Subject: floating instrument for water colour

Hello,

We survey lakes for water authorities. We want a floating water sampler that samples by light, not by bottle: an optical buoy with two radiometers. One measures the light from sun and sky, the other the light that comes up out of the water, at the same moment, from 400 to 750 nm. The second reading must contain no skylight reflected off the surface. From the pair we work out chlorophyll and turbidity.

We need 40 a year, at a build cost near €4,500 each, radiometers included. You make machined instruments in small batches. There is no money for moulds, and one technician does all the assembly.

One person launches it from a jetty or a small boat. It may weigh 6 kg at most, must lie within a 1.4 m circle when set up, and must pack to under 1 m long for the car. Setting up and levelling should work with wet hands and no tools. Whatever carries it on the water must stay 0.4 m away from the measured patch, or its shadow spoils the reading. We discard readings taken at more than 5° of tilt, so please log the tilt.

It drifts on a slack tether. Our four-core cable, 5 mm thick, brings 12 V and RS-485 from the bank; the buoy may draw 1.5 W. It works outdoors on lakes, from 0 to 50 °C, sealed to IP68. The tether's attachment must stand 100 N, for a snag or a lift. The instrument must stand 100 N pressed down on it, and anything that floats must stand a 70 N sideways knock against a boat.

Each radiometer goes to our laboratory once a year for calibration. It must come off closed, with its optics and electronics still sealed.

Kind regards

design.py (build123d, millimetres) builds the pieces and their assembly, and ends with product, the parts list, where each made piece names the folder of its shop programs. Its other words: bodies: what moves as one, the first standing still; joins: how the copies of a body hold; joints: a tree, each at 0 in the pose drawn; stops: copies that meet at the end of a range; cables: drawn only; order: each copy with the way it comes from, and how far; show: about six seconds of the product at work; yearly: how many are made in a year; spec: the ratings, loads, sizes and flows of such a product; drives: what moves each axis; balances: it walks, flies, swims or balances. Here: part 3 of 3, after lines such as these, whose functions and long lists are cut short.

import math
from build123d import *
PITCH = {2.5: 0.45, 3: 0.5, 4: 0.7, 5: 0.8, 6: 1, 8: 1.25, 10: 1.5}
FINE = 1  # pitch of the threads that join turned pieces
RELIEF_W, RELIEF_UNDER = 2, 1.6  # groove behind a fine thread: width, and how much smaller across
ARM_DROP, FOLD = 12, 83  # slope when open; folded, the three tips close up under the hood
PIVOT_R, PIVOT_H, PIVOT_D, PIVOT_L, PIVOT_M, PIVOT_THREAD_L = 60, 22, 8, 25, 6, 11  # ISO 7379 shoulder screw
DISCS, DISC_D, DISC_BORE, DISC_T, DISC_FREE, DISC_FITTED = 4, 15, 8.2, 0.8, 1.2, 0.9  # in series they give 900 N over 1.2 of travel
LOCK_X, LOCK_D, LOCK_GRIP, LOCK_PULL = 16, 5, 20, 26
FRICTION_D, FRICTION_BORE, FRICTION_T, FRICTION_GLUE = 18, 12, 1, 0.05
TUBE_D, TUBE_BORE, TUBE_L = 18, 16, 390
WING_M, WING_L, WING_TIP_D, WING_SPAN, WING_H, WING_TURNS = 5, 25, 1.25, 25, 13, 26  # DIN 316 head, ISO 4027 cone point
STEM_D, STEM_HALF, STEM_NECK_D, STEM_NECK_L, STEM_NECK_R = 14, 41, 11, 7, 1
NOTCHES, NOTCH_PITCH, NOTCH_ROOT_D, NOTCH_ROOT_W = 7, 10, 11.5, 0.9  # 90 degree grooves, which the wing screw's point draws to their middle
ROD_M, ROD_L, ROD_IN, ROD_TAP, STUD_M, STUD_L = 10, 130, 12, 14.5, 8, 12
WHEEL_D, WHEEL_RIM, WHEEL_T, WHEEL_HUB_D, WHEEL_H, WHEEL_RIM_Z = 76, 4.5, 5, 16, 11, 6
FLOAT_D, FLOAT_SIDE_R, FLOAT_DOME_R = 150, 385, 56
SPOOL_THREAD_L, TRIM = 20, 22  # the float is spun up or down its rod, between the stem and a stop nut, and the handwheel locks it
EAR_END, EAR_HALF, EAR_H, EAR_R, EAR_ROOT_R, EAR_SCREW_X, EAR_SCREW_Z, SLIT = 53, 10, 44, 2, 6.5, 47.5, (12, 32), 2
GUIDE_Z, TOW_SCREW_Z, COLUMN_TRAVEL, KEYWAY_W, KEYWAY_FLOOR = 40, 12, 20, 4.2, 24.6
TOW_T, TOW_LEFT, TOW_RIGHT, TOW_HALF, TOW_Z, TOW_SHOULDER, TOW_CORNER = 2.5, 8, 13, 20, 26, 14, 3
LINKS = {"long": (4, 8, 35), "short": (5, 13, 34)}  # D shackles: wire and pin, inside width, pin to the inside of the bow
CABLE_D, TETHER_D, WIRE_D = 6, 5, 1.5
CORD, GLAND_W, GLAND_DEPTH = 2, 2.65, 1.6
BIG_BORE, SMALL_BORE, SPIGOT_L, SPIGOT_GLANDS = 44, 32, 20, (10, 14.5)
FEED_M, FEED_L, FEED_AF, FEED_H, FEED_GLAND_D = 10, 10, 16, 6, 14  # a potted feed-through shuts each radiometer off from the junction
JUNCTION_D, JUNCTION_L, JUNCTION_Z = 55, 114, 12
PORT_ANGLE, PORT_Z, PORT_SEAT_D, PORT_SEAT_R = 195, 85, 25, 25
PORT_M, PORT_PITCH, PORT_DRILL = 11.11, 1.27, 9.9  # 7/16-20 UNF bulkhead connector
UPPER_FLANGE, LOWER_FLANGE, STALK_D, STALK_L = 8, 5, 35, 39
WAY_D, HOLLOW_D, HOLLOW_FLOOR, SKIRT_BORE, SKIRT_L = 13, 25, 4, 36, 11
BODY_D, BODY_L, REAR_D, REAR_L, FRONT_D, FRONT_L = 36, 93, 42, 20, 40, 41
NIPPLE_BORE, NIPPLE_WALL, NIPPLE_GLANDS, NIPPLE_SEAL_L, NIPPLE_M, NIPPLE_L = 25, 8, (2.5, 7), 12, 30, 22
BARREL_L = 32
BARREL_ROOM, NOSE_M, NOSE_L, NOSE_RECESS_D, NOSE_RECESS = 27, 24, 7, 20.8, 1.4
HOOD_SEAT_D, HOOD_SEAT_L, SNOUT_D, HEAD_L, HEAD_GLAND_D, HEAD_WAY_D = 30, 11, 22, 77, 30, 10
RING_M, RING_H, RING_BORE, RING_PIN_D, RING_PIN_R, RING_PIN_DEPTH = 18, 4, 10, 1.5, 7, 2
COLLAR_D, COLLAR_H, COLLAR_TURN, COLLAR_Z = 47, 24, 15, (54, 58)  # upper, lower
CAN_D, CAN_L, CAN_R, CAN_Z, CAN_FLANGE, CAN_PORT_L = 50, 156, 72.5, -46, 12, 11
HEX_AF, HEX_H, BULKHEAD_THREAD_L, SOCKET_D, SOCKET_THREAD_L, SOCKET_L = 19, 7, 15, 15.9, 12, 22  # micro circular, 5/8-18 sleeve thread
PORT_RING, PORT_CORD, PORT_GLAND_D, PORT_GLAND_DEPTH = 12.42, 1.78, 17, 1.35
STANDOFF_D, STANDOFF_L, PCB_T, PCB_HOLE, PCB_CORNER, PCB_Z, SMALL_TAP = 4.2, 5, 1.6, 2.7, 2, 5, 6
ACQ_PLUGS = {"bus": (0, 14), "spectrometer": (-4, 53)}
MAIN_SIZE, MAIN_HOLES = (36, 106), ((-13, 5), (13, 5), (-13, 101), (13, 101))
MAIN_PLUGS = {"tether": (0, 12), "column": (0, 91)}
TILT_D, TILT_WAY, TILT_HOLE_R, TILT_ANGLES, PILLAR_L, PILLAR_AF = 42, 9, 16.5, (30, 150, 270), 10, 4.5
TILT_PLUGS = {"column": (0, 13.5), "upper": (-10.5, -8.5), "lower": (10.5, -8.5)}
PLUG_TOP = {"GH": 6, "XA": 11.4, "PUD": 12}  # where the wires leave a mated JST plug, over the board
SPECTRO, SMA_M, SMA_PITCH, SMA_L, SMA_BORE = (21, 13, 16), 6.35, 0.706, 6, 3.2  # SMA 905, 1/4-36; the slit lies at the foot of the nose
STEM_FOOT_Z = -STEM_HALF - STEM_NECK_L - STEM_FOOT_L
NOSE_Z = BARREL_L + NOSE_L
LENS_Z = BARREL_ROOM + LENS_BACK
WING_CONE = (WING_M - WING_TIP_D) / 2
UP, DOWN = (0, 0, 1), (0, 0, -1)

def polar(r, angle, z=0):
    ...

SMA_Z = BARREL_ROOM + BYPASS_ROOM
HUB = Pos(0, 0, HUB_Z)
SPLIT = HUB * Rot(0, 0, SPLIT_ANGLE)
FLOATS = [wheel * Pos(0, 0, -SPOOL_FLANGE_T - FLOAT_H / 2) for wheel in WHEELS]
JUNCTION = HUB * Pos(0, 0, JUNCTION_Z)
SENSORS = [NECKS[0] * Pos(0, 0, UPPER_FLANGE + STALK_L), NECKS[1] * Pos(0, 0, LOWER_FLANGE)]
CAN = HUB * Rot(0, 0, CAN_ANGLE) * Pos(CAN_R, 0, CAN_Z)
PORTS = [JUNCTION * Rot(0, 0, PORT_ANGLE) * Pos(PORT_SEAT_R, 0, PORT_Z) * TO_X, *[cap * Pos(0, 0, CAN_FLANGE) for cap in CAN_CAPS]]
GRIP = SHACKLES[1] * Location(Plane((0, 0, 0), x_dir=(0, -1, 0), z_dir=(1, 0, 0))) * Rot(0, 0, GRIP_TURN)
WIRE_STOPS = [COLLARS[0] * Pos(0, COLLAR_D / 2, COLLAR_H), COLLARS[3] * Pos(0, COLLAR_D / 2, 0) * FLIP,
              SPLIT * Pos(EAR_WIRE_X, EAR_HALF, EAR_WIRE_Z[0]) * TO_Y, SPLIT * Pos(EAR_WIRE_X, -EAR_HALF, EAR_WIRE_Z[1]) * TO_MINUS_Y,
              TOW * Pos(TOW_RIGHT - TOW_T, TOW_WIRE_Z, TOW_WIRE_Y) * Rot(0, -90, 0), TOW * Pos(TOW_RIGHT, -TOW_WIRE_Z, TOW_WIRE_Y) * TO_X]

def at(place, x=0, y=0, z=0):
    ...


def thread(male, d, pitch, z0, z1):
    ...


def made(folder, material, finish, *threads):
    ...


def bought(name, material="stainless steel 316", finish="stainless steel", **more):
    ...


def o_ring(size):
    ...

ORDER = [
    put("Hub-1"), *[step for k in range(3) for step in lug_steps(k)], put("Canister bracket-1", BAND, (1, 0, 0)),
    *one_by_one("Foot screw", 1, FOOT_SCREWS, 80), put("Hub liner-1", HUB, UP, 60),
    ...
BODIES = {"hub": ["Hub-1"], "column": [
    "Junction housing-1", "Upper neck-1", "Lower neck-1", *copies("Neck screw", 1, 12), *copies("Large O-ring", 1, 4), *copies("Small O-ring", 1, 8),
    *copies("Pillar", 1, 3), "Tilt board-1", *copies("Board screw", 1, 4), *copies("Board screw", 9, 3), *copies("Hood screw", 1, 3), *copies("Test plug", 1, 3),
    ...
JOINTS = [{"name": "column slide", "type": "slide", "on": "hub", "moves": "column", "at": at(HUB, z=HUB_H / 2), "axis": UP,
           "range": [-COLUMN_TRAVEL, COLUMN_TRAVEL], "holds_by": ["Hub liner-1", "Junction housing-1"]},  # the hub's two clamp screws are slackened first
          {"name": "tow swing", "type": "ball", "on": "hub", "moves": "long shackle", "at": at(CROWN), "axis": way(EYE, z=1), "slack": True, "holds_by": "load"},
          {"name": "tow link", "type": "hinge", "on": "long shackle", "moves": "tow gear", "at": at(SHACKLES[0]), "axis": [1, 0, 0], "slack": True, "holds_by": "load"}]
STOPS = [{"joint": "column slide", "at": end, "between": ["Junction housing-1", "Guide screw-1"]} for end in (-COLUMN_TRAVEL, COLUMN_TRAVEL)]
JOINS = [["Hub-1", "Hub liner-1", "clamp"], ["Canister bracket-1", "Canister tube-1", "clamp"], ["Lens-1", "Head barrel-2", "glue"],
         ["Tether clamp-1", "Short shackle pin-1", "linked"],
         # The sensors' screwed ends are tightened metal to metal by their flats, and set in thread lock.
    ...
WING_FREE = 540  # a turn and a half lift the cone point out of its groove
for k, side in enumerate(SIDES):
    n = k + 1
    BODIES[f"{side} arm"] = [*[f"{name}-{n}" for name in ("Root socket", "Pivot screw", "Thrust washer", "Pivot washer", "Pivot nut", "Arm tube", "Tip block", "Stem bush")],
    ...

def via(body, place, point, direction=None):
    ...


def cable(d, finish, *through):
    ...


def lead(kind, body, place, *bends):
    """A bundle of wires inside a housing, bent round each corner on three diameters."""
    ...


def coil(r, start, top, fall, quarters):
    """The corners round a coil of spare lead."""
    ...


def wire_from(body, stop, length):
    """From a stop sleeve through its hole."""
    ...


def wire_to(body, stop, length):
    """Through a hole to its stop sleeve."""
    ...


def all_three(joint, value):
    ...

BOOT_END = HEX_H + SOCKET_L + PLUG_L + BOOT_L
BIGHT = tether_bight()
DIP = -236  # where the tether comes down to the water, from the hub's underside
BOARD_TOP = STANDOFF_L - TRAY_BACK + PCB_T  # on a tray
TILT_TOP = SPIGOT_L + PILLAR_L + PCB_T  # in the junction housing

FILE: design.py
UPPER_FEED_Z, LOWER_FEED_Z = JUNCTION_L + UPPER_FLANGE + STALK_L - HOLLOW_FLOOR - FEED_H, HOLLOW_FLOOR + FEED_H - LOWER_FLANGE
BUS_Z, SPECTRO_PLUG_Z = (SPIGOT_L + PCB_Z + y for _, y in ACQ_PLUGS.values())  # in a sensor housing

TETHER_Z, COLUMN_Z = (CAN_L - SPIGOT_L - PCB_Z - MAIN_SIZE[1] + y for _, y in MAIN_PLUGS.values())  # in the canister
PIGTAIL = BULKHEAD_THREAD_L - CAN_FLANGE  # where a bulkhead's wires start, from the canister tube's end
# Rails. 12 V, up to 0.15 A: from the switched supply ashore, through the 2 A in-line fuse at the tether's shore end, which guards its 22 AWG cores
#   and 5 A contacts, to the controller board (1 A fuse, series diode, surge suppressor).
#   6.5 V, up to 0.2 A: from the controller's converter through the jumper to the tilt board, and on to each acquisition board.
#   5 V, twice on each acquisition board: one low-noise regulator for spectrometer, buffer, 4.096 V reference and A/D converter, one for processor and RS-485.
#   3.3 V: a regulator on the controller board (processor, flash, RS-485) and one on the tilt board (accelerometer).
# Inputs. Each spectrometer: the 16-bit A/D converter of its acquisition board, by a six-core lead; those boards answer the controller over RS-485 and share its trigger.
#   Each spectrometer's thermistor: its board's processor, which takes off the dark level that was measured, capped, at that temperature and exposure.
#   Accelerometer: the controller's I2C port, through the jumper. There is no motor, brake or stop button; the switch is ashore.
# Plugs. The bulkheads' 22 AWG pigtails are crimped into JST XA and PUD plugs, the sensors' 28 AWG leads into JST GH.
CABLES = [
    cable(CABLE_D, "black rubber",  # jumper, eight cores
          via("column", PORTS[0], (0, 0, BOOT_END), UP), via("column", HUB, (-105, -26, 125), (0, 0.1, 1)), via("column", HUB, (-70, 10, 195)),
          via("hub", HUB, (-4, 36, 213)), via("hub", HUB, (40, 39, 205)), via("hub", PORTS[1], (0, 0, BOOT_END), DOWN)),
    cable(TETHER_D, "black rubber",  # tether, four cores
          via("hub", PORTS[2], (0, 0, BOOT_END), UP), via("hub", HUB, (78, 55, -175)), via("hub", HUB, (106, 88, DIP)), via("hub", HUB, (190, 60, DIP - 35)),
          via("hub", HUB, (240, -80, DIP - 25)), via("hub", HUB, (200, -135, DIP)), via("hub", HUB, (96, -116, -152)), via("hub", HUB, (62, -108, -113)),
          *[via("tow gear", GRIP, BIGHT @ (k / 10), tuple(BIGHT % (k / 10))) for k in range(11)],
          via("hub", HUB, (53, -118, -106)), via("hub", HUB, (85, -128, -149)), via("hub", HUB, (190, -146, DIP + 10)), via("hub", HUB, (277, -158, DIP)),
          via("hub", HUB, (420, -168, DIP)), via("hub", HUB, (560, -228, DIP)), via("hub", HUB, (636, -264, DIP - 5))),
    # The tether's pigtails, 245 long, reach 90 beyond the tube, so they are plugged before it goes over the board; then they lie in a rolling loop.
    lead("tether", "hub", CAN, (0, 0, PIGTAIL), (0, 0, 15), (18, 5, 26), (18, 5, 130), (5, 18, 130), (5, 18, 73), (0, 19.6, 55), (0, 19.6, TETHER_Z),
         (0, BOARD_TOP + PLUG_TOP["XA"], TETHER_Z)),
    # The top bulkhead's eight, about 150 long, are crimped and loaded with the cap on the bench; four go to each row of the plug, in a loop over the board.
    *[lead("row", "hub", CAN, (x, 0, CAN_L - PIGTAIL), (x, 0, 149), *down, *[(x, y, z) for y, z in up], (x, 20, COLUMN_Z), (x, BOARD_TOP + PLUG_TOP["PUD"], COLUMN_Z))
      for x, down, up in ((1.7, [(7, 12, 136), (-6, 10, 130), (-16, 10, 126), (-16, 10, 74)], [(18, 74), (18, 87), (20, 102)]),
                          (-1.7, [(2, 3, 136), (-5, 16, 120), (-15, 4, 111), (-15, 4, 77)], [(19, 77), (19, 91), (20, 105)]))],
    # The leads from the side port and the upper sensor, 220 and 265 long, reach over 100 beyond the junction's lower mouth.
    # They are plugged there, and go back into their preformed coils as the lower neck goes in.
    lead("column", "column", JUNCTION, polar(PORT_SEAT_R - BULKHEAD_THREAD_L, PORT_ANGLE, PORT_Z), (0, 0, PORT_Z), (10, 2, 68), (19, -4, 56), *coil(17, -75, 49, 1, 4), (-10, 12, 79),
         *[(*TILT_PLUGS["column"], z) for z in (48, TILT_TOP + PLUG_TOP["PUD"])]),
    lead("sensor", "column", JUNCTION, (0, 0, UPPER_FEED_Z), (0, 0, 146), *coil(8, 180, 132, 2, 13), (2, 10, 90), (-6, -7, 62),
         *[(*TILT_PLUGS["upper"], z) for z in (45, TILT_TOP + PLUG_TOP["GH"])]),
    lead("sensor", "column", JUNCTION, (0, 0, LOWER_FEED_Z), (0, 0, 45), *[(*TILT_PLUGS["lower"], z) for z in (45, TILT_TOP + PLUG_TOP["GH"])]),
    *[lead("sensor", "column", sensor, (0, 0, FEED_L - HOLLOW_FLOOR), (0, 0, 11), (0, 4, 20), (-1, 5, 26), (-11, 4, 36), (-11, 4, 64), (0, 12, 64),
           (0, 12, BUS_Z), (0, BOARD_TOP + PLUG_TOP["GH"], BUS_Z)) for sensor in SENSORS],
    # A spectrometer's lead, 180 long, shows 75 beyond its housing; it is plugged with the housing held clear of the board, and coils up in the nipple.
    *[lead("spectrometer", "column", sensor, (8, 6, BODY_L + BARREL_ROOM - SPECTRO[2]), *coil(8.2, 45, 94, 0.7, 10), (-10, 1, 86), (-11, 12, 79),
           *[(-ACQ_PLUGS["spectrometer"][0], y, SPECTRO_PLUG_Z) for y in (12, BOARD_TOP + PLUG_TOP["GH"])]) for sensor in SENSORS],
    cable(WIRE_D, "stainless steel", *wire_from("column", WIRE_STOPS[0], COLLAR_H), via("hub", HUB, (12, -85, 130)), via("hub", HUB, (22, -58, 58)),  # safety wires of the two sensors
          *wire_to("hub", WIRE_STOPS[4], TOW_T + 1)),
    cable(WIRE_D, "black rubber", *wire_from("column", WIRE_STOPS[1], COLLAR_H), via("hub", HUB, (-28, 16, -100)), via("hub", HUB, (-88, 34, -56)), via("hub", SPLIT, (54, -32, -8)),
          *wire_to("hub", WIRE_STOPS[2], 2 * EAR_HALF)),
    cable(WIRE_D, "stainless steel", *wire_from("hub", WIRE_STOPS[3], 2 * EAR_HALF), via("hub", HUB, (-78, 0, 28)), via("hub", HUB, (-94, -22, 4)),  # lanyard loop
          via("hub", HUB, (-78, -54, -2)), via("hub", HUB, (-31, -64, 6)), *wire_to("hub", WIRE_STOPS[5], TOW_T + 1)),
]

ALUMINIUM, SHEET, STAINLESS = "aluminium 6061-T6", "aluminium 5052-H32", "stainless steel 316"
ACETAL, PHENOLIC, FOAM = "acetal (POM)", "phenolic laminate", "foam"
ANODISED, BLACK = "black anodised", "black plastic"
product = {
    "name": "Floating water-sampling robot (optical buoy with two radiometers)",
    "yearly": 40,
    "pieces": {
        **{name: made(name.lower().replace(" ", "_"), ALUMINIUM, ANODISED) for name in (
            "Hub", "Hinge lug", "Root socket", "Tip block", "Junction housing", "Upper neck", "Lower neck", "Collar half",
            "Canister bracket", "Canister tube", "Canister cap")},
        **{name: made(name.lower().replace(" ", "_"), ACETAL, BLACK) for name in ("Hub liner", "Tether clamp", "Tube plug", "Stem bush", "Aperture")},
        **{name: made(name.lower().replace(" ", "_"), "FR4", "green plastic") for name in ("Controller board", "Tilt board", "Acquisition board")},
        "Sensor tray": made("sensor_tray", SHEET, "aluminium"),
        "Canister tray": made("canister_tray", SHEET, "aluminium"),
        "Tow bracket": made("tow_bracket", STAINLESS, "stainless steel"),
        "Float half": made("float_half", FOAM, "black paint"),  # rigid closed-cell PVC foam, under a sprayed polyurethane skin
        "Float sleeve": made("float_sleeve", PHENOLIC, "brown plastic", thread(False, ROD_M, PITCH[ROD_M], 0, -SPOOL_THREAD_L)),
        "Diffuser": made("diffuser", "PTFE", "white plastic"),
        "Handwheel": made("handwheel", ALUMINIUM, ANODISED, thread(False, ROD_M, PITCH[ROD_M], 0, WHEEL_H)),
        "Stem": made("stem", ALUMINIUM, ANODISED, thread(False, STUD_M, PITCH[STUD_M], STEM_HALF, STEM_HALF - STUD_L - 2),
                     thread(False, ROD_M, PITCH[ROD_M], STEM_FOOT_Z, STEM_FOOT_Z + ROD_TAP)),
        "Stem cap": made("stem_cap", ALUMINIUM, ANODISED, thread(True, STUD_M, PITCH[STUD_M], -STUD_L, -RELIEF_W)),
        "Sensor housing": made("sensor_housing", ALUMINIUM, ANODISED, thread(True, NIPPLE_M, FINE, BODY_L + NIPPLE_L, BODY_L + NIPPLE_SEAL_L + 1.5)),
        "Head barrel": made("head_barrel", ALUMINIUM, "aluminium", thread(False, NIPPLE_M, FINE, NIPPLE_SEAL_L, NIPPLE_L + 2),
                            thread(True, NOSE_M, FINE, NOSE_Z, BARREL_L + RELIEF_W), thread(False, SMA_M, SMA_PITCH, SMA_Z, LENS_Z)),
        "Diffuser cap": made("diffuser_cap", ALUMINIUM, ANODISED, thread(False, NOSE_M, FINE, 0, NOSE_L + 0.5)),
        "Radiance head": made("radiance_head", ALUMINIUM, ANODISED, thread(False, NOSE_M, FINE, GLAND_DEPTH, NOSE_L + 1.5),
                              thread(False, RING_M, FINE, HEAD_L, HEAD_L - RING_H - 0.5)),
        "Window ring": made("window_ring", ACETAL, BLACK, thread(True, RING_M, FINE, 0, RING_H)),
        "Hood": made("hood", ACETAL, BLACK),
        "Arm tube": bought(f"woven carbon fibre tube {TUBE_D} x {TUBE_BORE} x {TUBE_L}, cut and cross-drilled, with a glass ply on both ends", "carbon fibre", "#55595e plastic", grams=32),
        # Screws with no lock nut go in with medium thread lock; the hood's screws, the clamp screws of hub and canister, the stem caps and the handwheels, which are reset, are greased.
        **{name: bought(size) for name, size in {
            "Hub clamp screw": "ISO4762 M4x20", "Foot screw": "ISO4762 M4x12", "Canister clamp screw": "ISO4762 M4x12", "Collar screw": "ISO4762 M3x12",
            "Board screw": "ISO4762 M2.5x6", "Tray screw": "ISO4762 M2.5x6", "Guide screw": "ISO7380 M4x16", "Tow screw": "ISO7380 M4x10",
            "Cross screw": "ISO7380 M3x30", "Tether clamp screw": "ISO7380 M3x18", "Neck screw": "ISO10642 M3x10", "Canister screw": "ISO10642 M3x8",
            "Hood screw": "ISO10642 M3x8", "Tether clamp nut": "ISO10511 M3", "Cross nut": "ISO10511 M3", "Pivot nut": f"ISO10511 M{PIVOT_M}",
            "Pivot washer": f"ISO7089 M{PIVOT_M}", "Float nut": f"ISO10511 M{ROD_M}", "Thrust washer": f"ISO7089 M{PIVOT_D}", "Standoff": "STANDOFF M2.5x5",
            "Float rod": f"ROD M{ROD_M}x{ROD_L}"}.items()},  # the rod is cold-worked studding, class A4-70
        "Test plug": bought("countersunk sealing screw M3 x 6, with an O-ring under its head", threads=[thread(True, 3, PITCH[3], -2, -6)]),
        "Friction washer": bought(f"friction washer {FRICTION_BORE} x {FRICTION_D} x {FRICTION_T}", PHENOLIC, "brown plastic"),
        "Disc spring": bought(f"disc spring washer {DISC_D} x {DISC_BORE} x {DISC_T}, free height {DISC_FREE}, 900 N at {DISC_FITTED}", "stainless spring steel 301"),
        "Insulating bush": bought("nylon insulating shoulder washer for M3", "PA6", BLACK),
        "Pivot screw": bought(f"shoulder screw ISO 7379, {PIVOT_D} x {PIVOT_L}, M{PIVOT_M}", threads=[thread(True, PIVOT_M, PITCH[PIVOT_M], -PIVOT_L, -PIVOT_L - PIVOT_THREAD_L)]),
        "Lock pin": bought(f"ball-lock pin {LOCK_D} x {LOCK_GRIP} with push button"),
        "Wing screw": bought("wing screw DIN 316, M5 x 25, with cone point and nylon patch", threads=[thread(True, WING_M, PITCH[WING_M], 0, WING_CONE - WING_L)]),
        **{f"{size.title()} shackle": bought(f"D shackle {wire} mm, {length} long, with screw pin", threads=[
            {"male": False, "d": wire, "pitch": PITCH[wire], "from": [-width / 2, 0, 0], "to": [-width / 2 - wire, 0, 0]}]) for size, (wire, width, length) in LINKS.items()},
        **{f"{size.title()} shackle pin": bought(f"screw pin of a {wire} mm shackle, thread lock", threads=[thread(True, wire, PITCH[wire], -width - wire, -width - 2 * wire)])
           for size, (wire, width, length) in LINKS.items()},
        "Pillar": bought("hexagon spacer M2.5 x 10, male and female", "brass C360", "brass", threads=[thread(True, 2.5, PITCH[2.5], 0, -5), thread(False, 2.5, PITCH[2.5], PILLAR_L, PILLAR_L - 6)]),
        "Large O-ring": o_ring("40x2"), "Small O-ring": o_ring("28x2"), "Head O-ring": o_ring("25x2"), "Diffuser O-ring": o_ring("16x2"),
        "Window O-ring": o_ring("12x1.5"), "Feed-through O-ring": o_ring("10x1.5"), "Connector O-ring": o_ring(f"{PORT_RING}x{PORT_CORD}"),
        "Spectrometer": bought("grating micro-spectrometer module, 340 to 850 nm, 288 pixels, 5 V 20 mA, SMA 905 input, with 10k thermistor", ALUMINIUM, "aluminium", grams=10,
                               threads=[thread(True, SMA_M, SMA_PITCH, SPECTRO[2] + SMA_L, SPECTRO[2])]),
        "Feed-through": bought(f"potted cable penetrator M{FEED_M}, five wires of 28 AWG", ALUMINIUM, ANODISED, threads=[thread(True, FEED_M, PITCH[FEED_M], 0, -FEED_L)]),
        "Lens": bought("aspheric lens, 10 across, focal length 10", "glass", "clear"),
        "Window": bought("fused silica window 16 x 2", "glass", "clear"),
        "Desiccant": bought("silica gel sachet 1 g, self-adhesive", "card", "white plastic", grams=1),
        **{name: bought(f"micro circular wet-mate bulkhead connector, {contacts}, 7/16-20 UNF, 300 V 5 A", grams=35, threads=[
            thread(True, PORT_M, PORT_PITCH, 0, -BULKHEAD_THREAD_L), thread(True, SOCKET_D, 1.411, HEX_H + SOCKET_THREAD_L, HEX_H)])
           for name, contacts in (("Column bulkhead", "8 pins"), ("Bulkhead connector", "8 sockets"), ("Tether bulkhead", "4 pins"))},  # the 12 V tether doesn't fit a 6.5 V port
        **{name: bought(f"micro circular wet-mate plug, {contacts}, moulded on {cord}", "rubber CR", "black rubber", grams=12) for name, contacts, cord in (
            ("Column plug", "8 sockets", "the jumper"), ("Cable plug", "8 pins", "the jumper"),
            ("Tether plug", "4 sockets", "the 12 V supply cable, with a 2 A in-line fuse at its shore end"))},
        "Wire stop": bought("stop sleeve for 1.5 wire rope, swaged on"),
        "Locking sleeve": bought("locking sleeve for micro circular plugs", ACETAL, "#f0352b plastic", threads=[thread(False, SOCKET_D, 1.411, 0, SOCKET_THREAD_L)]),
    },
    "bodies": BODIES, "joins": JOINS, "joints": JOINTS, "stops": STOPS, "cables": CABLES, "order": ORDER,
    "drives": [],  # it has no motor: every axis is set by hand
    "balances": True,  # it doesn't swim by itself: it drifts on its three floats
    "show": [
        {"move": all_three("lock", LOCK_PULL), "seconds": 0.3}, {"move": all_three("fold", 45), "seconds": 0.7},
        {"move": {"left fold": FOLD, "right fold": 0, "rear fold": 0}, "seconds": 0.6}, {"move": all_three("lock", 0), "seconds": 0.3},
        {"move": {"left lock": LOCK_PULL}, "seconds": 0.3}, {"move": {"left fold": 0}, "seconds": 0.8}, {"move": {"left lock": 0, **all_three("wing", WING_FREE)}, "seconds": 0.4},
        {"move": all_three("height", -2 * NOTCH_PITCH), "seconds": 0.4}, {"move": all_three("height", 2 * NOTCH_PITCH), "seconds": 0.5},
        {"move": all_three("height", 0), "seconds": 0.3}, {"move": {**all_three("wing", 0), **all_three("wheel", 540)}, "seconds": 0.4},
        {"move": {**all_three("trim", -720), "column slide": COLUMN_TRAVEL}, "seconds": 0.6}, {"move": {**all_three("trim", 0), "column slide": -COLUMN_TRAVEL}, "seconds": 0.7},
        {"move": {**all_three("wheel", 0), "column slide": 0}, "seconds": 0.5}],
    "spec": {"grams": 4000,
             "volts": 12, "watts": 1.5, "ip": 68, "use": "floats on lakes, outdoor, wet", "celsius": [0, 50],
             # It drifts on a slack tether. The tow eye's rating is for a buoy that is snagged or lifted: afloat, 18 N of level pull heel it 5 degrees and 28 N tip it over.
             "loads": [{"on": "Tow bracket-1", "newtons": 100, "way": [0, -1, 0]}, {"on": "Junction housing-1", "newtons": 100, "way": [0, 0, -1]},
                       *[{"on": f"Tip block-{n}", "newtons": 30, "way": [0, 0, 1]} for n in (1, 2, 3)],  # a float right under water
                       {"on": "Float half-5", "newtons": 70, "way": [1, 0, 0], "at": at(FLOATS[2], y=FLOAT_D / 2)}]},  # a knock against the boat
}
